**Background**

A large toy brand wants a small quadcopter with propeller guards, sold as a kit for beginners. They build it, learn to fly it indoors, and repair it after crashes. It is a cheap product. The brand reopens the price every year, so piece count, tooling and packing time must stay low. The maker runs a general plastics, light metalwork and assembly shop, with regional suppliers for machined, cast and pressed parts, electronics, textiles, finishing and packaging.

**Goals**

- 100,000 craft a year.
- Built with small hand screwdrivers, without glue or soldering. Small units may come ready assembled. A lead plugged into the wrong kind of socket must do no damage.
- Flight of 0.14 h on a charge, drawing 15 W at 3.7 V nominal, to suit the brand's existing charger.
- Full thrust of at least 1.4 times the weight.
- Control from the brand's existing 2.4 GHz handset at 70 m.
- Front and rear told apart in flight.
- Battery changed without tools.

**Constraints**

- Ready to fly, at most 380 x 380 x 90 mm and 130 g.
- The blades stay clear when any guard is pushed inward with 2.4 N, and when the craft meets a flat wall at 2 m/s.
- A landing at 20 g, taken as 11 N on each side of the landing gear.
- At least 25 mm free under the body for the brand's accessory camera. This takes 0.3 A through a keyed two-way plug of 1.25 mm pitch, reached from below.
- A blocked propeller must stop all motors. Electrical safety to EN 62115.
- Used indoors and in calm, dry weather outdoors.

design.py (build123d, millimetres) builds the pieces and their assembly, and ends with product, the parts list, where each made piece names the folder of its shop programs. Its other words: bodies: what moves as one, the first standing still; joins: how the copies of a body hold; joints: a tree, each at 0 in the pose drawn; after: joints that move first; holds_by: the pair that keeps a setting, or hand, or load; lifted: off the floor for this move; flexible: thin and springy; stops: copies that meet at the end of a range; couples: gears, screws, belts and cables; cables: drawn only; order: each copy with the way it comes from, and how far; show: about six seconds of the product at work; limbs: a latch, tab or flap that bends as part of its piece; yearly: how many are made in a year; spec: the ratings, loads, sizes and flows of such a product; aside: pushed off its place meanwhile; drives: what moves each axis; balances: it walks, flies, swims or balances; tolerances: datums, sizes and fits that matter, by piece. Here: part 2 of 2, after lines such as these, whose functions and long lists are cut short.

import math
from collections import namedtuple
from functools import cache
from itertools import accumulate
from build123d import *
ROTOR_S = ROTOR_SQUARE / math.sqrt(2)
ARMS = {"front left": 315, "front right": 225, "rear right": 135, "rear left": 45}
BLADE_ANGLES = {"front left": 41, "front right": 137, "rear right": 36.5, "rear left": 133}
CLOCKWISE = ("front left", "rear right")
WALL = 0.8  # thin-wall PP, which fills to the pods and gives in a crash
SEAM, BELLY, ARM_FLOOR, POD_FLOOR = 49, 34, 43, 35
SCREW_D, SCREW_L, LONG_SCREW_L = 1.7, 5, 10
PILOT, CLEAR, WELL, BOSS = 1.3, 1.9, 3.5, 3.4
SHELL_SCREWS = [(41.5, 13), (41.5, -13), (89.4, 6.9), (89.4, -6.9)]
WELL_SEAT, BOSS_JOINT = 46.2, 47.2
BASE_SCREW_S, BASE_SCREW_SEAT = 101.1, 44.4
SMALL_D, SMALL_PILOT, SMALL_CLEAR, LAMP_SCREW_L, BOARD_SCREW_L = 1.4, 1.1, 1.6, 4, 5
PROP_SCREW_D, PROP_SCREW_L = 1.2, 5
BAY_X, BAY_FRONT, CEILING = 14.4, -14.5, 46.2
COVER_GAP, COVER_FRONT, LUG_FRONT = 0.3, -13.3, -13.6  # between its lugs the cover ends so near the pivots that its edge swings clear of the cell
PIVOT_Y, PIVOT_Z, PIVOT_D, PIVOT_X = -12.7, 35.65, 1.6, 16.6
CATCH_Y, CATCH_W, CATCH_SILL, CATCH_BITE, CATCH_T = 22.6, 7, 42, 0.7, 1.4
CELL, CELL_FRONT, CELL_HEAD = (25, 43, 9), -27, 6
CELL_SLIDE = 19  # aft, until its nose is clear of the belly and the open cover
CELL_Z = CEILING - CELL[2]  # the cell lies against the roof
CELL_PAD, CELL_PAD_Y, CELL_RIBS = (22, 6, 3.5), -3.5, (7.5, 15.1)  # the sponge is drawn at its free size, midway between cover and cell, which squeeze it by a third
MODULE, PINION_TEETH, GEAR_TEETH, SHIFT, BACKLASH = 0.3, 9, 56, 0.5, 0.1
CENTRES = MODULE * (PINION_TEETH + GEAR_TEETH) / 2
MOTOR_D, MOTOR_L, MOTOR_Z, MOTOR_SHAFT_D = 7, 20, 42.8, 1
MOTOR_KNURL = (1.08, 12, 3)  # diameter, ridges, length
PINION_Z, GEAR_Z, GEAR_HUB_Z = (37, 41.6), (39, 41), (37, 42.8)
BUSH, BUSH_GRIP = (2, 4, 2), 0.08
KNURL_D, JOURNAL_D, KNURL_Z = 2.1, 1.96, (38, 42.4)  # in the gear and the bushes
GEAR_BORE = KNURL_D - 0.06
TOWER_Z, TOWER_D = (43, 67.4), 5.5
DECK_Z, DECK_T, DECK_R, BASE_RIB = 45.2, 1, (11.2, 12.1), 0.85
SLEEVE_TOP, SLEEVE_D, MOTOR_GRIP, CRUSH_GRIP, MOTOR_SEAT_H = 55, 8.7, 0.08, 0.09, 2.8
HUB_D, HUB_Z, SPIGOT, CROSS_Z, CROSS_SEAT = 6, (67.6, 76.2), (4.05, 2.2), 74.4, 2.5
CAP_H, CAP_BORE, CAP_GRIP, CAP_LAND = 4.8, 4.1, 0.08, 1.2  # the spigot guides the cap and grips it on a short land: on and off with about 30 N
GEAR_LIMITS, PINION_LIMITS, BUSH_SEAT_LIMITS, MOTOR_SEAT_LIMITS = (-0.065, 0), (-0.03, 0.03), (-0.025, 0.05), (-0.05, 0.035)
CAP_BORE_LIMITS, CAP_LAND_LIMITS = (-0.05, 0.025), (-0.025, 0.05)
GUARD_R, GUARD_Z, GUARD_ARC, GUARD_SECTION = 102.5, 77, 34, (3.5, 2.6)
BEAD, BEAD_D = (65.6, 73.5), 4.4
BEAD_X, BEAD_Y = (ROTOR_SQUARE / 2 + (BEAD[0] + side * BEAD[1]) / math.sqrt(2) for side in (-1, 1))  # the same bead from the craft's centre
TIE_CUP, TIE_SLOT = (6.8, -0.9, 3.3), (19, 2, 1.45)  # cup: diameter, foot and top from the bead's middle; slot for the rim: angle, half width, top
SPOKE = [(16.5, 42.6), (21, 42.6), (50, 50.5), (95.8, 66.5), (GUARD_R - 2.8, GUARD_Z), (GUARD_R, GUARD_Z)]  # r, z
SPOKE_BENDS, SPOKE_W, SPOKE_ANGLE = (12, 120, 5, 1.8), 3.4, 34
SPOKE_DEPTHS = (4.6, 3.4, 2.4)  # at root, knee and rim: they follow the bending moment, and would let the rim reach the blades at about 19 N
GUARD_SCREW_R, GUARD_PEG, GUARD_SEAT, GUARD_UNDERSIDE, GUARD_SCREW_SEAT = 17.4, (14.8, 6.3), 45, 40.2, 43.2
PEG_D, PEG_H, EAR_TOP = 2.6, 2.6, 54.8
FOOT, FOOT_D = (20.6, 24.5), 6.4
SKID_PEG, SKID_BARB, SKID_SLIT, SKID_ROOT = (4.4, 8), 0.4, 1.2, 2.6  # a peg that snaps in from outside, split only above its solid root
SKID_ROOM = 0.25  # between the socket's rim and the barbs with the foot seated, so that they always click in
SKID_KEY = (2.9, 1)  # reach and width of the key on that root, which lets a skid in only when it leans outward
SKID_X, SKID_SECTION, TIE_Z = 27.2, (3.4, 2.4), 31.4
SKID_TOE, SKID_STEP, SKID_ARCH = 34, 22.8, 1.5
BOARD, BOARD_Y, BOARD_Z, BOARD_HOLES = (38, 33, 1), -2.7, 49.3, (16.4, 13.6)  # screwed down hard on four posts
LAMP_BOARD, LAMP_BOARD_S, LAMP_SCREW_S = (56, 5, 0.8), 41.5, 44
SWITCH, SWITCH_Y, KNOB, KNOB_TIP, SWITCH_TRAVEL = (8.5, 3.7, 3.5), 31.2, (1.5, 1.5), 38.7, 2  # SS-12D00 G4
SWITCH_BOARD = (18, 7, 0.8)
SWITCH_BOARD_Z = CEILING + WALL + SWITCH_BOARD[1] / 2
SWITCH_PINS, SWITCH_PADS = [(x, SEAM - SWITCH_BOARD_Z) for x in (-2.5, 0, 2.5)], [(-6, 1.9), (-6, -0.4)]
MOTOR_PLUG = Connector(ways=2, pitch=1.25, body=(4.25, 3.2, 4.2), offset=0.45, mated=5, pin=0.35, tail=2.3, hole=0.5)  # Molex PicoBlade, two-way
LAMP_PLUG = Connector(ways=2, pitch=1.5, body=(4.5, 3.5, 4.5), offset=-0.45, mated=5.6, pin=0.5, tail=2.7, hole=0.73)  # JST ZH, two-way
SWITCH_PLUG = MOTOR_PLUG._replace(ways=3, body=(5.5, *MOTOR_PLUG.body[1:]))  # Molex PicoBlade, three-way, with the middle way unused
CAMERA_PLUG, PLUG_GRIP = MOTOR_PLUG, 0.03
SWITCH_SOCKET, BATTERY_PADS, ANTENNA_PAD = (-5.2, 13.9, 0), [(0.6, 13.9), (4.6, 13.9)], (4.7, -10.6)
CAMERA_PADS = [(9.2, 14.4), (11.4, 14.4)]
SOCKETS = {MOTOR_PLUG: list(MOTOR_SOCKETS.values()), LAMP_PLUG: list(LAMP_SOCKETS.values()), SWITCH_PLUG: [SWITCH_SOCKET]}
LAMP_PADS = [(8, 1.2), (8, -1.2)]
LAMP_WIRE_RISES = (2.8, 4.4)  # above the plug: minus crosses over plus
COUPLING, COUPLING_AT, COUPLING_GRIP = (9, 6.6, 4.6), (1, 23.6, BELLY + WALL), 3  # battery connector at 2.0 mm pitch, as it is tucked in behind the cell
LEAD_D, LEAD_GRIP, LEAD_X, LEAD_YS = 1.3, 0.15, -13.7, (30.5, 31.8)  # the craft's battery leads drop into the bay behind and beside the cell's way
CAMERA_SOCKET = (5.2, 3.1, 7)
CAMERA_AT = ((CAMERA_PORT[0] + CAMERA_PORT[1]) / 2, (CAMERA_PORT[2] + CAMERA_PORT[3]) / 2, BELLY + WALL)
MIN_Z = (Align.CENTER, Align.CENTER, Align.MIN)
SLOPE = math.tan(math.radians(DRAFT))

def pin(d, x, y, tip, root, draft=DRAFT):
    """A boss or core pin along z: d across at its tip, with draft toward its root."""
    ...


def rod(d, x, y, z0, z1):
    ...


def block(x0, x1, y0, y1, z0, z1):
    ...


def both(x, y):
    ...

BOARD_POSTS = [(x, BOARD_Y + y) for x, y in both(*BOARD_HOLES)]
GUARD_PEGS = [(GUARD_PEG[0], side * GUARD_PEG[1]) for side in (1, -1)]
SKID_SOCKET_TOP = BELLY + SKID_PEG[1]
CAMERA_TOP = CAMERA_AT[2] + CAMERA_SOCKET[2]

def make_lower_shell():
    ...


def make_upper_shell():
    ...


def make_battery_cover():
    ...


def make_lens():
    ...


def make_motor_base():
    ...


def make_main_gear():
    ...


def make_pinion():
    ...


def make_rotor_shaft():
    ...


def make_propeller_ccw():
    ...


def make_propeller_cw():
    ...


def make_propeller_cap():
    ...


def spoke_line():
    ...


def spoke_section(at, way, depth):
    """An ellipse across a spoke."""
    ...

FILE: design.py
def make_guard():
    root, knee, top = SPOKE_DEPTHS
    depths = [root, root, root, (2 * root + knee) / 3, (root + 2 * knee) / 3, knee, (2 * knee + top) / 3, top, top, top]  # at the ends of a spoke's straights and bends
    lengths = []
    for leg, start, end in zip(spoke_line().order_edges(), depths, depths[1:]):
        stations = (0, 1) if leg.geom_type == GeomType.LINE else (0, 0.25, 0.5, 0.75, 1)
        lengths.append(Solid.make_loft([spoke_section(leg @ t, leg % t, start + (end - start) * t) for t in stations]))
    with BuildPart() as spoke:
        add(lengths)
    with BuildPart() as rim:
        with BuildLine(Plane.XY.offset(GUARD_Z)) as bow:
            arc = CenterArc((0, 0), GUARD_R, -GUARD_ARC, 2 * GUARD_ARC)
            TangentArc(arc @ 1, BEAD, tangent=arc % 1)
            TangentArc(arc @ 0, (BEAD[0], -BEAD[1]), tangent=-(arc % 0))
        line = bow.wire()
        with BuildSketch(Plane(line @ 0, x_dir=(line % 0).cross(Vector(0, 0, 1)), z_dir=line % 0)):
            Ellipse(GUARD_SECTION[0] / 2, GUARD_SECTION[1] / 2)
        sweep(path=line)
        with Locations(*[(BEAD[0], side * BEAD[1], GUARD_Z) for side in (1, -1)]):
            Sphere(BEAD_D / 2, rotation=(0, 0, 180))
    start = Vector(*GUARD_PEG).dot(Vector(1, 0).rotate(Axis.Z, SPOKE_ANGLE))
    with BuildPart() as guard:
        add([pin(d, x, y, z, SPOKE[0][1]) for d, x, y in (*((4.2, *peg) for peg in GUARD_PEGS), (5.2, GUARD_SCREW_R, 0)) for z in (GUARD_UNDERSIDE, GUARD_SEAT)])
        with BuildSketch(Plane.XY.offset(GUARD_UNDERSIDE)):
            SlotArc(Edge.make_three_point_arc((GUARD_PEG[0] + 1, -GUARD_PEG[1] + 0.5), (GUARD_SCREW_R + 1.7, 0), (GUARD_PEG[0] + 1, GUARD_PEG[1] - 0.5)), 1.3)
        extrude(amount=GUARD_SEAT - GUARD_UNDERSIDE)
        with BuildSketch(Plane.XY.offset(SPOKE[0][1])):
            SlotArc(Edge.make_three_point_arc(GUARD_PEGS[0], (GUARD_SCREW_R - 0.3, 0), GUARD_PEGS[1]), 3.6)
        extrude(amount=GUARD_SEAT - SPOKE[0][1])
        add([spoke.part] + [Pos(x, y) * Rot(0, 0, math.copysign(SPOKE_ANGLE, y)) * Pos(-start, 0) * spoke.part for x, y in GUARD_PEGS])
        add(rim.part)
        with Locations(*[(x, y, GUARD_SEAT) for x, y in GUARD_PEGS]):
            Cylinder(PEG_D / 2, PEG_H, align=MIN_Z)
        chamfer(guard.edges().filter_by(GeomType.CIRCLE).filter_by_position(Axis.Z, GUARD_SEAT + PEG_H - 0.01, GUARD_SEAT + PEG_H + 0.01), 0.3)
        add([pin(WELL, GUARD_SCREW_R, 0, GUARD_SCREW_SEAT, GUARD_UNDERSIDE - 1), rod(CLEAR, GUARD_SCREW_R, 0, GUARD_UNDERSIDE, GUARD_SEAT + 1)]
            + [pin(1.3, x, y, GUARD_SEAT, GUARD_UNDERSIDE - 1) for x, y in GUARD_PEGS], mode=Mode.SUBTRACT)
    return guard.part


def make_guard_tie():
    """A bar between two guards, about the height of their beads; the cup at each end snaps down over a bead."""
    (outside, foot, top), (angle, half, high) = TIE_CUP, TIE_SLOT
    with BuildPart() as room:  # for a bead, and for the rim that runs out from it
        with Locations((BEAD_X, 0, 0)):
            Sphere(BEAD_D / 2 + 0.05, rotation=(0, 0, 180))
        add(Pos(BEAD_X, 0, 0) * Rot(0, 0, angle) * block(0, 5, -half, half, -3, high))
    with BuildPart() as tie:
        with BuildSketch(Plane.YZ):
            Ellipse(GUARD_SECTION[0] / 2, GUARD_SECTION[1] / 2)
        extrude(amount=BEAD_X - BEAD_D / 2 - 0.3, both=True)
        add([pin(outside, side * BEAD_X, 0, top, foot) for side in (1, -1)])
        add([room.part, room.part.mirror(Plane.YZ)], mode=Mode.SUBTRACT)
    return tie.part


def skid_x(z):
    """The skid leans out from its feet."""
    return FOOT[0] + (SKID_X - FOOT[0]) * (TIE_Z - z) / (TIE_Z - SKID_SECTION[1] / 2)


def make_skid():
    width, thick = SKID_SECTION
    half = [(FOOT[1], TIE_Z), (SKID_TOE, thick / 2), (SKID_STEP + 1.5, thick / 2), (SKID_STEP - 1.5, thick / 2 + SKID_ARCH)]
    with BuildPart() as slab:
        with BuildSketch(Plane.XZ):
            Polygon(*[(skid_x(z) + side * width / 2, z) for side, z in ((-1, -2), (1, -2), (1, BELLY + 2), (-1, BELLY + 2))], align=None)
        extrude(amount=SKID_TOE + 5, both=True)
    with BuildPart() as peg:  # its barbs go in on a 20 degree ramp and lock square on the socket's rim
        r, top = SKID_PEG[0] / 2, SKID_SOCKET_TOP + SKID_ROOM
        with BuildSketch(Plane.XZ):
            Polygon((0, BELLY), (r, BELLY), (r, top), (r + SKID_BARB, top), (r + SKID_BARB, top + 0.3), (r - 0.25, top + 2.1), (0, top + 2.1), align=None)
        revolve(axis=Axis.Z)
        add([block(-3, 3, -SKID_SLIT / 2, SKID_SLIT / 2, BELLY + SKID_ROOT, top + 3), *(block(side * 1.5, side * 3, -3, 3, top - 1.5, top + 3) for side in (1, -1))], mode=Mode.SUBTRACT)
        add(block(0, SKID_KEY[0], -SKID_KEY[1] / 2, SKID_KEY[1] / 2, BELLY, BELLY + SKID_ROOT))
    with BuildPart() as skid:
        with BuildSketch(Plane.YZ):
            for grow, mode in ((thick / 2, Mode.ADD), (-thick / 2, Mode.SUBTRACT)):
                with BuildLine(mode=Mode.PRIVATE) as loop:
                    FilletPolyline(*half, *[(-y, z) for y, z in half[::-1]], radius=(2.2, 4, 3, 3, 3, 3, 4, 2.2), close=True)
                add(Face(loop.wire().offset_2d(grow)), mode=mode)
        extrude(amount=SKID_X + 5)
        add(slab.part, mode=Mode.INTERSECT)
        fillet([e for f in skid.faces().filter_by(GeomType.PLANE) if abs(f.normal_at().X) > 0.9 for e in f.edges()], 0.85)
        for side in (1, -1):
            at = Plane((FOOT[0], side * FOOT[1], 0))
            add([Solid.make_cone(1, FOOT_D / 2, 3.4, at.offset(BELLY - 4.2)), rod(FOOT_D, FOOT[0], side * FOOT[1], BELLY - 0.8, BELLY), at.location * peg.part])
    return skid.part


# ---------------------------------------------------------------- boards and pads
def socket_pins(kind, x, y, turn):
    steps = [(k - (kind.ways - 1) / 2) * kind.pitch for k in range(kind.ways)]
    return [(x + step * math.cos(math.radians(turn)), y + step * math.sin(math.radians(turn))) for step in steps]


def bare_board(size, holes, corner, centre=(0, 0)):
    with BuildPart() as board:
        with BuildSketch():
            with Locations(centre):
                RectangleRounded(size[0], size[1], corner)
            for d, places in holes:
                with Locations(*places):
                    Circle(d / 2, mode=Mode.SUBTRACT)
        extrude(amount=size[2])
    return board.part


def make_flight_board():
    pin_holes = [(kind.hole, [p for at in places for p in socket_pins(kind, *at)]) for kind, places in SOCKETS.items()]
    return bare_board(BOARD, [(SMALL_CLEAR, both(*BOARD_HOLES)), *pin_holes, (1.1, BATTERY_PADS), (0.6, [ANTENNA_PAD, *CAMERA_PADS])], 2)


def make_lamp_board():
    return bare_board(LAMP_BOARD, [(SMALL_CLEAR, [(LAMP_SCREW_S - LAMP_BOARD_S, 0)]), (0.6, LAMP_PADS)], 1, (LAMP_BOARD[0] / 2, 0))


def make_switch_board():
    return bare_board(SWITCH_BOARD, [(0.8, SWITCH_PINS), (0.6, SWITCH_PADS)], 0.5)


def make_cell_pad():
    with BuildPart() as pad:
        with BuildSketch():
            RectangleRounded(*CELL_PAD[:2], 1)
        extrude(amount=CELL_PAD[2])
    return pad.part


# ---------------------------------------------------------------- bought parts
def tapping_screw(d, length):
    r, head, high = d / 2, 0.95 * d, 0.83 * d
    with BuildPart() as screw:
        with BuildSketch(Plane.XZ):
            Polygon((0, -length), (0.18 * r, -length), (r, 0.8 * d - length), (r, 0), (head, 0), (head, 0.55 * high), (0.68 * head, high), (0, high), align=None)
        revolve(axis=Axis.Z)
        with BuildSketch(Plane.XY.offset(high)):
            Rectangle(1.1 * d, 0.25 * d)
            Rectangle(0.25 * d, 1.1 * d)
        extrude(amount=-0.5 * high, mode=Mode.SUBTRACT)
    return screw.part


def make_shell_screw():
    return tapping_screw(SCREW_D, SCREW_L)


def make_guard_screw():
    return tapping_screw(SCREW_D, LONG_SCREW_L)


def make_lamp_screw():
    return tapping_screw(SMALL_D, LAMP_SCREW_L)


def make_board_screw():
    return tapping_screw(SMALL_D, BOARD_SCREW_L)


def make_propeller_screw():
    return tapping_screw(PROP_SCREW_D, PROP_SCREW_L)


def ring(bore, outside, high, edge):
    with BuildPart() as part:
        with BuildSketch():
            Circle(outside / 2)
            Circle(bore / 2, mode=Mode.SUBTRACT)
        extrude(amount=high)
        chamfer(part.edges().filter_by(GeomType.CIRCLE), edge)
    return part.part


def make_bush():
    return ring(*BUSH, 0.15)


def make_motor():
    with BuildPart() as can:
        Cylinder(MOTOR_D / 2, MOTOR_L, align=MIN_Z)
        fillet(can.edges().filter_by(GeomType.CIRCLE), 0.3)
        add([rod(2.8, 0, 0, -0.6, 0), rod(MOTOR_D - 1, 0, 0, MOTOR_L, MOTOR_L + 0.3)])  # bearing nose and brush plate
        add(rod(MOTOR_SHAFT_D + 0.04, 0, 0, -1, MOTOR_L - 2), mode=Mode.SUBTRACT)
    return can.part


def make_motor_shaft():
    with BuildPart() as shaft:
        add(rod(MOTOR_SHAFT_D, 0, 0, PINION_Z[0] - MOTOR_Z - 0.2, MOTOR_L - 2.1))
        chamfer(shaft.edges().sort_by(Axis.Z)[0], 0.15)
        with BuildSketch(Plane.XY.offset(PINION_Z[0] - MOTOR_Z + 0.3)):  # straight knurl under the pinion
            with PolarLocations(MOTOR_KNURL[0] / 2 - 0.1, MOTOR_KNURL[1]):
                RegularPolygon(0.1, 4)
        extrude(amount=MOTOR_KNURL[2])
    return shaft.part


def make_battery():
    with BuildPart() as pouch:
        Box(CELL[0], CELL[1] - CELL_HEAD, CELL[2], align=(Align.CENTER, Align.MIN, Align.MIN))
        fillet(pouch.edges().filter_by(Axis.Y), 2)
    return pouch.part


def make_battery_head():
    with BuildPart() as head:  # the taped end with the protection board
        Box(CELL[0], CELL_HEAD, CELL[2], align=(Align.CENTER, Align.MIN, Align.MIN))
        fillet(head.edges().filter_by(Axis.Y), 2)
    return head.part


def coupling_nose(tight=0):
    wall = 0.7 - tight / 2
    return block(-1, COUPLING[0] / 2, -COUPLING[1] / 2 + wall, COUPLING[1] / 2 - wall, wall, COUPLING[2] - wall).fuse(block(-1, COUPLING[0] / 2, -0.5, 0.5, 1, COUPLING[2] - 0.3))


def make_battery_socket():
    with BuildPart() as socket:
        Box(*COUPLING, align=MIN_Z)
        add(coupling_nose(), mode=Mode.SUBTRACT)
    return socket.part


def make_battery_plug():
    with BuildPart() as plug:
        add([coupling_nose(PLUG_GRIP), block(COUPLING[0] / 2, COUPLING[0] / 2 + COUPLING_GRIP, -COUPLING[1] / 2, COUPLING[1] / 2, 0.3, COUPLING[2] - 0.3)])
    return plug.part


def plug_nose(kind, tight=0):
    (length, width, high), wall = kind.body, 0.5 - tight / 2
    return block(-length / 2 + wall, length / 2 - wall, -width / 2 + wall, width / 2 - wall, 1, high).fuse(block(-0.4, 0.4, 0, width / 2 - 0.2, 1, high))


def header(kind):
    with BuildPart() as socket:
        Box(*kind.body, align=MIN_Z)
        add(plug_nose(kind), mode=Mode.SUBTRACT)
        add([rod(kind.pin, x, y, -kind.tail, 0) for x, y in socket_pins(kind, 0, -kind.offset, 0)])
    return socket.part


def crimp_plug(kind):
    length, width, high = kind.body
    with BuildPart() as plug:
        add([plug_nose(kind, PLUG_GRIP), block(-length / 2, length / 2, -width / 2 + 0.3, width / 2 - 0.3, high, kind.mated)])
    return plug.part


def make_socket():
    return header(MOTOR_PLUG)


def make_plug():
    return crimp_plug(MOTOR_PLUG)


def make_lamp_socket():
    return header(LAMP_PLUG)


def make_lamp_plug():
    return crimp_plug(LAMP_PLUG)


def make_switch_socket():
    return header(SWITCH_PLUG)


def make_switch_plug():
    return crimp_plug(SWITCH_PLUG)


def make_camera_socket():
    with BuildPart() as socket:
        Box(*CAMERA_SOCKET, align=MIN_Z)
        add(Pos(0, 0, CAMERA_PLUG.body[2]) * Rot(180, 0, 0) * plug_nose(CAMERA_PLUG), mode=Mode.SUBTRACT)
        add([rod(CAMERA_PLUG.pin, x, y, 0.6, CAMERA_PLUG.body[2]) for x, y in socket_pins(CAMERA_PLUG, 0, 0, 0)])
    return socket.part


def make_switch():
    travel = (KNOB[0] + SWITCH_TRAVEL) / 2
    with BuildPart() as switch:
        Box(*SWITCH, align=MIN_Z)
        add(block(-travel, travel, -KNOB[1] / 2 - 0.05, KNOB[1] / 2 + 0.05, SWITCH[2] - 2, SWITCH[2]), mode=Mode.SUBTRACT)
        add([rod(0.5, x, 0, -SWITCH_BOARD[2] - 1.2, 0) for x, _ in SWITCH_PINS])
    return switch.part


def make_switch_knob():
    with BuildPart() as knob:
        add(block(-KNOB[0] / 2, KNOB[0] / 2, -KNOB[1] / 2, KNOB[1] / 2, SWITCH[2] - 1.95, KNOB_TIP - SWITCH_Y))
        chamfer(knob.faces().sort_by(Axis.Z)[-1].edges(), 0.2)
    return knob.part


# ---------------------------------------------------------------- places
ARM_AT = [Rot(0, 0, angle) for angle in ARMS.values()]
POD_AT = [arm * Pos(ROTOR_S, 0, 0) for arm in ARM_AT]
ROTOR_AT = {name: Pos(pod.position) * Rot(0, 0, BLADE_ANGLES[name]) for name, pod in zip(ARMS, POD_AT)}
FROM_BELOW = Rot(180, 0, 0)
BOARD_AT = Pos(0, BOARD_Y, BOARD_Z)
SOCKET_AT = {kind: [BOARD_AT * Location((x, y, BOARD[2]), (0, 0, turn)) * Pos(0, kind.offset, 0) for x, y, turn in places] for kind, places in SOCKETS.items()}
LAMP_AT = [arm * Pos(LAMP_BOARD_S, 0, DECK_Z) * FROM_BELOW for arm in ARM_AT]
TAIL = Plane((0, 0, 0), x_dir=(-1, 0, 0), z_dir=(0, 1, 0)).location
COUPLING_PLACE, CAMERA_PLACE = Location(COUPLING_AT, (0, 0, 180)), Location(CAMERA_AT, (0, 0, 90))
SWITCH_BOARD_AT = Pos(0, SWITCH_Y - SWITCH_BOARD[2], SWITCH_BOARD_Z) * TAIL

if __name__ == "__main__":
    shell_screw, guard_screw, lamp_screw, board_screw, prop_screw = make_shell_screw(), make_guard_screw(), make_lamp_screw(), make_board_screw(), make_propeller_screw()
    base, gear, pinion, shaft, cap = make_motor_base(), make_main_gear(), make_pinion(), make_rotor_shaft(), make_propeller_cap()
    guard, tie, skid, lens, lamp_board = make_guard(), make_guard_tie(), make_skid(), make_lens(), make_lamp_board()
    prop_cw, prop_ccw, motor, motor_shaft, bush = make_propeller_cw(), make_propeller_ccw(), make_motor(), make_motor_shaft(), make_bush()
    socket, plug, lamp_socket, lamp_plug = make_socket(), make_plug(), make_lamp_socket(), make_lamp_plug()
    assembly = Compound(children=[
        Location() * make_lower_shell(),  # Lower shell-1
        Location() * make_upper_shell(),  # Upper shell-1
        Location() * make_battery_cover(),  # Battery cover-1
        Pos(0, CELL_PAD_Y, (BELLY + WALL + CELL_Z - CELL_PAD[2]) / 2) * make_cell_pad(),  # Cell pad-1
        *[arm * lens for arm in ARM_AT[:2]],  # Orange lens
        *[arm * lens for arm in ARM_AT[2:]],  # Blue lens
        *[pod * guard for pod in POD_AT[:2]],  # Orange guard
        *[pod * guard for pod in POD_AT[2:]],  # White guard
        *[Rot(0, 0, turn) * Pos(0, BEAD_Y, GUARD_Z) * tie for turn in (180, 90, 0, 270)],  # Guard tie
        *[Rot(0, 0, turn) * skid for turn in (0, 180)],  # Skid
        *[pod * base for pod in POD_AT],  # Motor base
        *[pod * Pos(-CENTRES, 0, MOTOR_Z) * motor for pod in POD_AT],  # Motor
        *[pod * Pos(-CENTRES, 0, MOTOR_Z) * motor_shaft for pod in POD_AT],  # Motor shaft
        *[pod * Pos(-CENTRES, 0, 0) * pinion for pod in POD_AT],  # Pinion
        *[pod * gear for pod in POD_AT],  # Main gear
        *[rotor * shaft for rotor in ROTOR_AT.values()],  # Rotor shaft
        *[pod * Pos(0, 0, z) * bush for pod in POD_AT for z in (TOWER_Z[0], TOWER_Z[1] - BUSH[2])],  # Bush
        *[ROTOR_AT[name] * prop_cw for name in ARMS if name in CLOCKWISE],  # Propeller CW
        *[ROTOR_AT[name] * prop_ccw for name in ARMS if name not in CLOCKWISE],  # Propeller CCW
        *[rotor * Pos(0, 0, HUB_Z[1]) * cap for rotor in ROTOR_AT.values()],  # Propeller cap
        *[rotor * Location((0, -CROSS_SEAT, CROSS_Z), (90, 0, 0)) * prop_screw for rotor in ROTOR_AT.values()],  # Propeller screw
        *[arm * Pos(s, w, WELL_SEAT) * FROM_BELOW * shell_screw for arm in ARM_AT for s, w in SHELL_SCREWS],  # Shell screw
        *[arm * Pos(BASE_SCREW_S, 0, BASE_SCREW_SEAT) * FROM_BELOW * shell_screw for arm in ARM_AT],  # Base screw
        *[pod * Pos(GUARD_SCREW_R, 0, GUARD_SCREW_SEAT) * FROM_BELOW * guard_screw for pod in POD_AT],  # Guard screw
        *[place * lamp_board for place in LAMP_AT],  # Lamp board
        *[arm * Pos(LAMP_SCREW_S, 0, DECK_Z) * lamp_screw for arm in ARM_AT],  # Lamp screw
        BOARD_AT * make_flight_board(),  # Flight board-1
        *[Pos(x, y, BOARD_Z + BOARD[2]) * board_screw for x, y in BOARD_POSTS],  # Board screw
        *[place * socket for place in SOCKET_AT[MOTOR_PLUG]],  # Socket
        *[place * plug for place in SOCKET_AT[MOTOR_PLUG]],  # Plug
        *[place * lamp_socket for place in SOCKET_AT[LAMP_PLUG]],  # Lamp socket
        *[place * lamp_plug for place in SOCKET_AT[LAMP_PLUG]],  # Lamp plug
        SOCKET_AT[SWITCH_PLUG][0] * make_switch_socket(),  # Switch socket-1
        SOCKET_AT[SWITCH_PLUG][0] * make_switch_plug(),  # Switch plug-1
        SWITCH_BOARD_AT * make_switch_board(),  # Switch board-1
        Pos(0, SWITCH_Y, SEAM) * TAIL * make_switch(),  # Switch-1
        Pos(SWITCH_TRAVEL / 2, SWITCH_Y, SEAM) * TAIL * make_switch_knob(),  # Switch knob-1
        Pos(0, CELL_FRONT, CELL_Z) * make_battery(),  # Battery-1
        Pos(0, CELL_FRONT + CELL[1] - CELL_HEAD, CELL_Z) * make_battery_head(),  # Battery head-1
        COUPLING_PLACE * make_battery_socket(),  # Battery socket-1
        COUPLING_PLACE * make_battery_plug(),  # Battery plug-1
        CAMERA_PLACE * make_camera_socket(),  # Camera socket-1
    ])


# ---------------------------------------------------------------- wiring
def spot(place, x=0, y=0, z=0):
    return (place * Pos(x, y, z)).position


def lead(d, colour, *corners):
    """A wire that runs straight from corner to corner, with a bend of a little over three diameters at each."""
    corners = [Vector(c) for c in corners]
    ways = [(b - a).normalized() for a, b in zip(corners, corners[1:])]
    through = [(corners[0], ways[0])]
    for corner, before, after in zip(corners[1:], ways, ways[1:]):
        reach = 3.3 * d * math.tan(math.radians(before.get_angle(after)) / 2)
        through += [(corner - before * reach, before), (corner + after * reach, after)]
    through.append((corners[-1], ways[-1]))
    return {"d": d, "finish": f"{colour} plastic", "through": [["frame", [round(v, 2) for v in at], [round(v, 3) for v in way]] for at, way in through]}


def plug_pins(kind, k=0):
    """Where the two wires leave a plug: at its first way and at its last."""
    pins = socket_pins(kind, 0, -kind.offset, 0)
    return [spot(SOCKET_AT[kind][k], x, y, kind.mated) for x, y in (pins[0], pins[-1])]


def arm_leads(k, name):
    """Two wires to the motor and two to the lamp board of one arm. Pin 1 is plus: red on a motor that turns its propeller clockwise, white on the others."""
    arm, up, wires = ARM_AT[k], Vector(0, 0, 1), []
    motor_s, motor_top = ROTOR_S - CENTRES, MOTOR_Z + MOTOR_L + 0.3
    plus, minus = plug_pins(MOTOR_PLUG, k)
    left = 1 if spot(arm.inverse(), *plus).Y > spot(arm.inverse(), *minus).Y else -1
    for start, side, colour in zip((plus, minus), (left, -left), ("red", "blue") if name in CLOCKWISE else ("white", "black")):
        wires.append(lead(0.7, colour, start, start + up * 3.6, spot(arm, 54, side * 2.2, 52.2), spot(arm, motor_s - 5.9, side * 1.3, 52),
                          spot(arm, motor_s - 5.9, side * 1.3, motor_top + 2.5), spot(arm, motor_s - 1, side * 1.3, motor_top + 2.5), spot(arm, motor_s - 1, side * 1.3, motor_top)))
    for start, (x, y), colour, rise in zip(plug_pins(LAMP_PLUG, k), LAMP_PADS, ("red", "black"), LAMP_WIRE_RISES):
        pad_top = spot(LAMP_AT[k], x, y, 0)
        wires.append(lead(0.6, colour, start, start + up * rise, pad_top + up * 4.5, pad_top))
    return wires


def body_leads():
    """Switch, battery, camera and antenna wires. Both battery pigtails have 35 to 40 mm free, folded in the bay: the connector comes out to the fingers."""
    up, wires, pad_top = Vector(0, 0, 1), [], lambda at: spot(BOARD_AT, *at, BOARD[2])
    for start, pad in zip(plug_pins(SWITCH_PLUG), SWITCH_PADS):
        end = spot(SWITCH_BOARD_AT, *pad, 0)
        wires.append(lead(0.6, "yellow", start, start + up * 4.8, end - Vector(0, 3.5, 0), end))
    for k, (pad, y, colour) in enumerate(zip(BATTERY_PADS, LEAD_YS, ("red", "black"))):
        pole = 1 - 2 * k
        start, socket, plug = pad_top(pad), *(spot(COUPLING_PLACE, x, pole, COUPLING[2] / 2) for x in (-COUPLING[0] / 2, COUPLING[0] / 2 + COUPLING_GRIP))
        high, low, far = start.Z + 6.6 + 1.5 * k, CEILING - 4.4, socket.X + 6 - 1.4 * (1 - k)
        wires.append(lead(LEAD_D, colour, start, (start.X, start.Y, high), (LEAD_X, y, high - 1), (LEAD_X, y, low), (far, y, low), (far, socket.Y, socket.Z), socket))
        fold, over, x = plug.X - 4.7, plug.Z + 8.8, CELL[0] / 2 - 3.9 + 1.5 * k
        wires.append(lead(LEAD_D, colour, (x, CELL_FRONT + CELL[1], CEILING - 3), (x, plug.Y, over), (fold, plug.Y, over), (fold, plug.Y, plug.Z), plug))
    for pad, (x, y), colour in zip(CAMERA_PADS, socket_pins(CAMERA_PLUG, 0, 0, 0), ("red", "black")):
        start, end = pad_top(pad), spot(CAMERA_PLACE, x, y, CAMERA_SOCKET[2])
        side, high, low = BOARD[0] / 2 + 3, start.Z + 3, CAMERA_TOP + 3.5
        wires.append(lead(0.6, colour, start, (start.X, start.Y, high), (side, start.Y + 2 - 1.5 * x, high), (side, end.Y, low), (end.X, end.Y, low), end))
    start = pad_top(ANTENNA_PAD)
    return wires + [lead(0.7, "white", start, start + up * 2.6, start + Vector(0, -16, 2.6), start + Vector(12, -20, 2.6))]  # the antenna: a quarter wave at 2.4 GHz, open at its end


def moulded(folder, material, colour="white"):
    return {"folder": folder, "material": material, "finish": f"{colour} plastic"}


def held(limits, *points):
    return [{"at": list(at), "size": list(limits)} for at in points]


def put(copies, way, travel):
    return {"put": copies, "from": list(way), "travel": travel}


def many(name, count):
    return [f"{name}-{k + 1}" for k in range(count)]


UP, DOWN = (0, 0, 1), (0, 0, -1)
NUMBERED = list(enumerate(ARMS, 1))
PROPELLERS = {"front left": "Propeller CW-1", "front right": "Propeller CCW-1", "rear right": "Propeller CW-2", "rear left": "Propeller CCW-2"}
LENSES = many("Orange lens", 2) + many("Blue lens", 2)
GUARDS = many("Orange guard", 2) + many("White guard", 2)
HEADERS = many("Socket", 4) + many("Lamp socket", 4) + ["Switch socket-1"]
PLUGS = many("Plug", 4) + many("Lamp plug", 4) + ["Switch plug-1"]
MOTOR = "coreless brushed DC motor 7 x 20 mm with knurled 1 mm shaft, 3.7 V, 1.7 A at full load, 0.9 mN m at 40000 rpm"
CELL_NAME = "lithium polymer battery 3.7 V 600 mAh 25C, 43 x 25 x 9, two leads, with overcurrent, voltage and thermistor cut-offs on its protection board"
SWITCH_NAME = "slide switch SS-12D00 G4, 0.5 A 50 V"
COVER_SWING = round(2 * math.degrees(math.atan2(PIVOT_Y - BAY_FRONT + (CEILING - BELLY) * SLOPE, PIVOT_Z - BELLY)))
CATCH_TURN = 6

product = {
    "name": "Toy quadcopter with propeller guards",
    "yearly": 100000,
    "balances": True,
    "pieces": {
        "Lower shell": moulded("lower_shell", "PP"),
        "Upper shell": moulded("upper_shell", "PP"),
        "Battery cover": {**moulded("battery_cover", "PP"), "flexible": True},  # it is bowed to spring its pivots into the bay's walls
        "Orange lens": moulded("lens", "PS", "#f7872f"),
        "Blue lens": moulded("lens", "PS", "#2f56c4"),
        "Orange guard": moulded("guard", "PP", "#f7872f"),
        "White guard": moulded("guard", "PP"),
        "Guard tie": moulded("guard_tie", "PP"),
        "Skid": moulded("skid", "PP"),
        "Motor base": moulded("motor_base", "acetal (POM)"),
        "Pinion": moulded("pinion", "PA6", "grey"),
        "Main gear": moulded("main_gear", "acetal (POM)"),
        "Rotor shaft": {"folder": "rotor_shaft", "material": "stainless steel 304", "finish": "stainless steel"},
        "Propeller CW": moulded("propeller_cw", "PP"),
        "Propeller CCW": moulded("propeller_ccw", "PP"),
        "Propeller cap": moulded("propeller_cap", "PP"),
        "Flight board": {"folder": "flight_board", "material": "FR4", "finish": "green"},
        "Lamp board": {"folder": "lamp_board", "material": "FR4", "finish": "white"},

        "Switch board": {"folder": "switch_board", "material": "FR4", "finish": "green"},
        "Cell pad": {"folder": "cell_pad", "material": "foam", "finish": "black foam"},
        "Motor": {"bought": MOTOR, "material": "steel", "finish": "nickel", "grams": 3.45},
        "Motor shaft": {"bought": MOTOR, "material": "steel", "finish": "steel", "grams": 0.15},
        "Bush": {"bought": "oil-filled sintered bronze bush 2 x 4 x 2", "material": "sintered bronze", "finish": "bronze", "grams": 0.12},
        "Shell screw": {"bought": f"TAPPING {SCREW_D}x{SCREW_L}"},
        "Base screw": {"bought": f"TAPPING {SCREW_D}x{SCREW_L}"},
        "Guard screw": {"bought": f"TAPPING {SCREW_D}x{LONG_SCREW_L}"},
        "Lamp screw": {"bought": f"TAPPING {SMALL_D}x{LAMP_SCREW_L}"},
        "Board screw": {"bought": f"TAPPING {SMALL_D}x{BOARD_SCREW_L}"},
        "Propeller screw": {"bought": f"TAPPING {PROP_SCREW_D}x{PROP_SCREW_L}"},
        "Socket": {"bought": "keyed 2-way header, 1.25 mm pitch, 2 A (Molex 53047-0210)", "material": "PA6", "finish": "#efe8d2 plastic", "grams": 0.06},
        "Plug": {"bought": "keyed 2-way crimp plug, 1.25 mm pitch, 2 A (Molex 51021-0200)", "material": "PA6", "finish": "white plastic", "grams": 0.04},
        "Lamp socket": {"bought": "keyed 2-way header, 1.5 mm pitch, 1 A (JST B2B-ZR)", "material": "PA6", "finish": "#efe8d2 plastic", "grams": 0.08},
        "Lamp plug": {"bought": "keyed 2-way crimp plug, 1.5 mm pitch, 1 A (JST ZHR-2)", "material": "PA6", "finish": "white plastic", "grams": 0.05},
        "Switch socket": {"bought": "keyed 3-way header, 1.25 mm pitch, 1 A (Molex 53047-0310)", "material": "PA6", "finish": "#efe8d2 plastic", "grams": 0.08},
        "Switch plug": {"bought": "keyed 3-way crimp plug, 1.25 mm pitch, 1 A (Molex 51021-0300)", "material": "PA6", "finish": "white plastic", "grams": 0.05},
        "Switch": {"bought": SWITCH_NAME, "material": "steel", "finish": "nickel", "grams": 0.25},
        "Switch knob": {"bought": SWITCH_NAME, "material": "PA6", "finish": "black plastic", "grams": 0.03},
        "Battery": {"bought": CELL_NAME, "material": "aluminium", "finish": "aluminium", "grams": 14.5},
        "Battery head": {"bought": CELL_NAME, "material": "PET", "finish": "#33281a plastic", "grams": 1.2},
        "Battery socket": {"bought": "keyed 2-way battery socket, 2.0 mm pitch, solid pins, 8 A", "material": "PA6", "finish": "white plastic", "grams": 0.25},
        "Battery plug": {"bought": "keyed 2-way battery plug, 2.0 mm pitch, solid pins, 8 A", "material": "PA6", "finish": "white plastic", "grams": 0.2},
        "Camera socket": {"bought": "keyed 2-way wire-to-wire socket, 1.25 mm pitch, 1 A", "material": "PA6", "finish": "white plastic", "grams": 0.1},
    },
    "bodies": {
        "frame": ["Lower shell-1"],
        **{f"{name} rotor": [PROPELLERS[name], *(f"{piece}-{k}" for piece in ("Rotor shaft", "Main gear", "Propeller cap", "Propeller screw"))] for k, name in NUMBERED},
        **{f"{name} armature": [f"Motor shaft-{k}", f"Pinion-{k}"] for k, name in NUMBERED},
        "cover": ["Battery cover-1", "Cell pad-1"],
        "knob": ["Switch knob-1"],
    },
    "joins": [
        *[[f"{a}-{k}", f"{b}-{k}", "press"] for k, _ in NUMBERED for a, b in (("Pinion", "Motor shaft"), ("Main gear", "Rotor shaft"))],
        *[[f"Motor-{k}", f"Motor base-{k}", "press"] for k, _ in NUMBERED],
        *[[skid, "Lower shell-1", "snap"] for skid in many("Skid", 2)],
        *[[f"Guard tie-{k}", held_by, "snap"] for k, _ in NUMBERED for held_by in (GUARDS[k - 1], GUARDS[k % 4])],
        *[[f"Bush-{2 * k - end}", f"Motor base-{k}", "press"] for k, _ in NUMBERED for end in (1, 0)],
        ["Camera socket-1", "Lower shell-1", "snap"],
        *[[f"Propeller cap-{k}", PROPELLERS[name], "press"] for k, name in NUMBERED],
        *[[socket, "Flight board-1", "solder"] for socket in HEADERS],
        *[[plug, socket, "press"] for plug, socket in zip(PLUGS, HEADERS)],
        ["Switch-1", "Switch board-1", "solder"],
        ["Cell pad-1", "Battery cover-1", "press"],
        ["Battery plug-1", "Battery socket-1", "press"],
    ],
    "tolerances": {
        "Main gear": {"features": held(GEAR_LIMITS, (GEAR_BORE / 2, 0, sum(KNURL_Z) / 2))},
        "Pinion": {"features": held(PINION_LIMITS, (0, 0, sum(PINION_Z) / 2))},
        "Motor base": {"features": held(BUSH_SEAT_LIMITS, (0, 0, TOWER_Z[0] + BUSH[2] / 2), (0, 0, TOWER_Z[1] - BUSH[2] / 2))
                       + held(MOTOR_SEAT_LIMITS, (-CENTRES, 0, MOTOR_Z + MOTOR_SEAT_H / 2))},
        "Propeller cap": {"features": held(CAP_BORE_LIMITS, (0, 0, CAP_LAND))},
        **{piece: {"features": held(CAP_LAND_LIMITS, ((CAP_BORE + CAP_GRIP) / 2, 0, HUB_Z[1] + CAP_LAND / 2))} for piece in ("Propeller CW", "Propeller CCW")},
    },
    "joints": [
        *[{"name": f"{name} rotor", "type": "hinge", "on": "frame", "moves": f"{name} rotor", "at": list(spot(pod, z=DECK_Z)), "axis": list(UP)} for name, pod in zip(ARMS, POD_AT)],
        *[{"name": f"{name} motor", "type": "hinge", "on": "frame", "moves": f"{name} armature", "at": list(spot(pod, -CENTRES, 0, MOTOR_Z)), "axis": list(UP)} for name, pod in zip(ARMS, POD_AT)],
        {"name": "battery cover", "type": "hinge", "on": "frame", "moves": "cover", "at": [0, PIVOT_Y, PIVOT_Z], "axis": [-1, 0, 0], "range": [0, COVER_SWING], "lifted": True,
         "after": {"left catch": CATCH_TURN, "right catch": CATCH_TURN}, "holds_by": ["Battery cover-1", "Lower shell-1"]},
        {"name": "power switch", "type": "slide", "on": "frame", "moves": "knob", "at": [0, KNOB_TIP, SEAM], "axis": [-1, 0, 0], "range": [0, SWITCH_TRAVEL], "holds_by": ["Switch knob-1", "Switch-1"]},
    ],
    "limbs": [{"name": f"{name} catch", "of": "Battery cover-1", "at": [side * (BAY_X - COVER_GAP - 0.6), CATCH_Y, BELLY + WALL], "axis": [0, -side, 0], "range": [0, CATCH_TURN],
               "box": [[side * BAY_X - 2, CATCH_Y - CATCH_W / 2 - 0.2, BELLY + WALL + 0.1], [side * BAY_X + 2, CATCH_Y + CATCH_W / 2 + 0.2, CEILING]]} for name, side in (("left", 1), ("right", -1))],
    "stops": [{"joint": "battery cover", "at": at, "between": ["Battery cover-1", "Lower shell-1"]} for at in (0, COVER_SWING)]
    + [{"joint": "power switch", "at": at, "between": ["Switch knob-1", "Switch-1"]} for at in (0, SWITCH_TRAVEL)],
    "couples": [{"follows": f"{name} motor", "drive": f"{name} rotor", "ratio": -GEAR_TEETH / PINION_TEETH, "between": [f"Pinion-{k}", f"Main gear-{k}"]} for k, name in NUMBERED],
    # 0.59 mN m in hover and 0.9 at full throttle, through 56:9 at 90 per cent. A rotor lifts 31 g at 5100 rpm and 45 g at 6200; a full cell gives 6500 rpm.
    "drives": [{"joint": f"{name} rotor", "by": [f"Motor-{k}", f"Motor shaft-{k}"], "rated": 0.0033, "peak": 0.005, "speed": 39000} for k, name in NUMBERED],
    # Rails
    #   VBAT  3.7 V from the cell, through its protection board, the keyed battery plug and 24 AWG leads: 4.9 A in hover, 7 A at full throttle; feeds the motors.
    #   VSW   VBAT through the tail switch (three-way socket J9, drawn on): 0.15 A, or 0.45 A with a camera; feeds the lamps, the camera's socket and the regulator. Off, it takes the drive from all four gates, so the motors stop.
    #   +3V0  from the regulator U4: 0.04 A; feeds the controller U1, the six-axis gyro U2 and the 2.4 GHz receiver U3 with its wire antenna.
    # Loads
    #   Motors, 1.7 A each at full throttle: low-side MOSFETs Q1 to Q4 with flyback diodes, 1.25 mm sockets J1 to J4, two 28 AWG wires down each arm.
    #     A blocked motor would draw 4.2 A. Each MOSFET's source has a 20 milliohm shunt (R10 to R13) that the controller reads in every PWM period:
    #     it holds that motor to 2 A, the rating of its plug, and after 0.3 s at that limit it stops all four until the throttle is closed.
    #   Camera (an accessory, left out), 0.3 A: two 30 AWG wires from J12 to the socket in the belly.
    #   Lamp boards, 26 mA each: MOSFET Q5, 1.5 mm sockets J5 to J8, two 30 AWG wires down each arm.
    #   There are no brakes or encoders: the gyro closes the loop on the craft's attitude.
    "cables": [wire for k, name in enumerate(ARMS) for wire in arm_leads(k, name)] + body_leads(),
    "order": [
        {"put": ["Lower shell-1"]},
        put(LENSES, UP, 12),
        put(many("Lamp board", 4), UP, 12),
        put(many("Lamp screw", 4), UP, 15),
        *[step for k, name in NUMBERED for step in (
            {"group": f"{name} motor", "steps": [{"put": [f"Motor-{k}", f"Motor shaft-{k}"]}, put([f"Pinion-{k}"], DOWN, 8)]},
            {"group": f"{name} shaft", "steps": [{"put": [f"Rotor shaft-{k}"]}, put([f"Main gear-{k}"], UP, 42)]},
            {"group": f"{name} drive", "steps": [{"put": [f"Motor base-{k}"]}, put([f"Bush-{2 * k - 1}"], DOWN, 6), put([f"Bush-{2 * k}"], UP, 6),
                                                 put([f"@{name} motor"], UP, 35), put([f"@{name} shaft"], DOWN, 36)]},
            put([f"@{name} drive"], UP, 20))],
        put(many("Base screw", 4), DOWN, 18),
        # Both sockets hang on the flight board's leads, and go in just ahead of it
        put(["Camera socket-1", "Battery socket-1"], UP, 20),
        {"group": "flight board", "steps": [{"put": ["Flight board-1"]}, put(HEADERS, UP, 6)]},
        put(["@flight board"], UP, 15),
        put(many("Board screw", 4), UP, 15),
        {"group": "switch", "steps": [{"put": ["Switch board-1"]}, put(["Switch-1", "Switch knob-1"], (0, 1, 0), 6)]},
        put(["@switch"], UP, 12),
        put(PLUGS, UP, 8),
        put(["Upper shell-1"], UP, 35),
        put(many("Shell screw", 16), DOWN, 20),
        put(many("Skid", 2), DOWN, 12),
        put(GUARDS, DOWN, 50),
        put(many("Guard screw", 4), DOWN, 22),
        put(many("Guard tie", 4), UP, 12),
        put(list(PROPELLERS.values()), UP, 15),  # each shaft is backed by its head, through the port in the pod's floor
        *[put([f"Propeller screw-{k}"], spot(ROTOR_AT[name], 0, -1) - spot(ROTOR_AT[name]), 10) for k, name in NUMBERED],
        put(many("Propeller cap", 4), UP, 6),
        # The socket hangs out of the bay on its pigtail while the cell slides in; the pair is mated there and tucked in behind the cell
        {"put": ["Battery-1", "Battery head-1"], "path": [[0, CELL_SLIDE, 0], [0, 0, -20]], "aside": {"Battery socket-1": [-22, 0, -25]}},
        {"put": ["Battery plug-1"], "path": [[-5.8, 0, 0], [0, 0, -12]]},
        {"group": "cover", "steps": [{"put": ["Battery cover-1"]}, put(["Cell pad-1"], UP, 12)]},
        put(["@cover"], DOWN, 15),
    ],
    "show": [
        {"light": True, "seconds": 0.5},
        {"move": {f"{name} rotor": -360 if name in CLOCKWISE else 360 for name in ARMS}, "seconds": 1.5},
        {"move": {f"{name} rotor": -3240 if name in CLOCKWISE else 3240 for name in ARMS}, "seconds": 4, "steady": True},
    ],
    "spec": {
        "size": [376, 376, 81], "grams": 123, "volts": 3.7, "watts": 15, "run_hours": 0.14,
        "loads": [*[{"on": prop, "newtons": 0.5, "way": list(UP), "at": list(spot(ROTOR_AT[name], z=HUB_Z[1]))} for name, prop in PROPELLERS.items()],
                  {"on": "Skid-1", "newtons": 11, "way": list(UP), "at": [SKID_X, FOOT[1], 0]},
                  {"on": "Orange guard-1", "newtons": 2.4, "way": list(-spot(ARM_AT[0], 1)), "at": list(spot(POD_AT[0], GUARD_R, 0, GUARD_Z))}],
    },
}
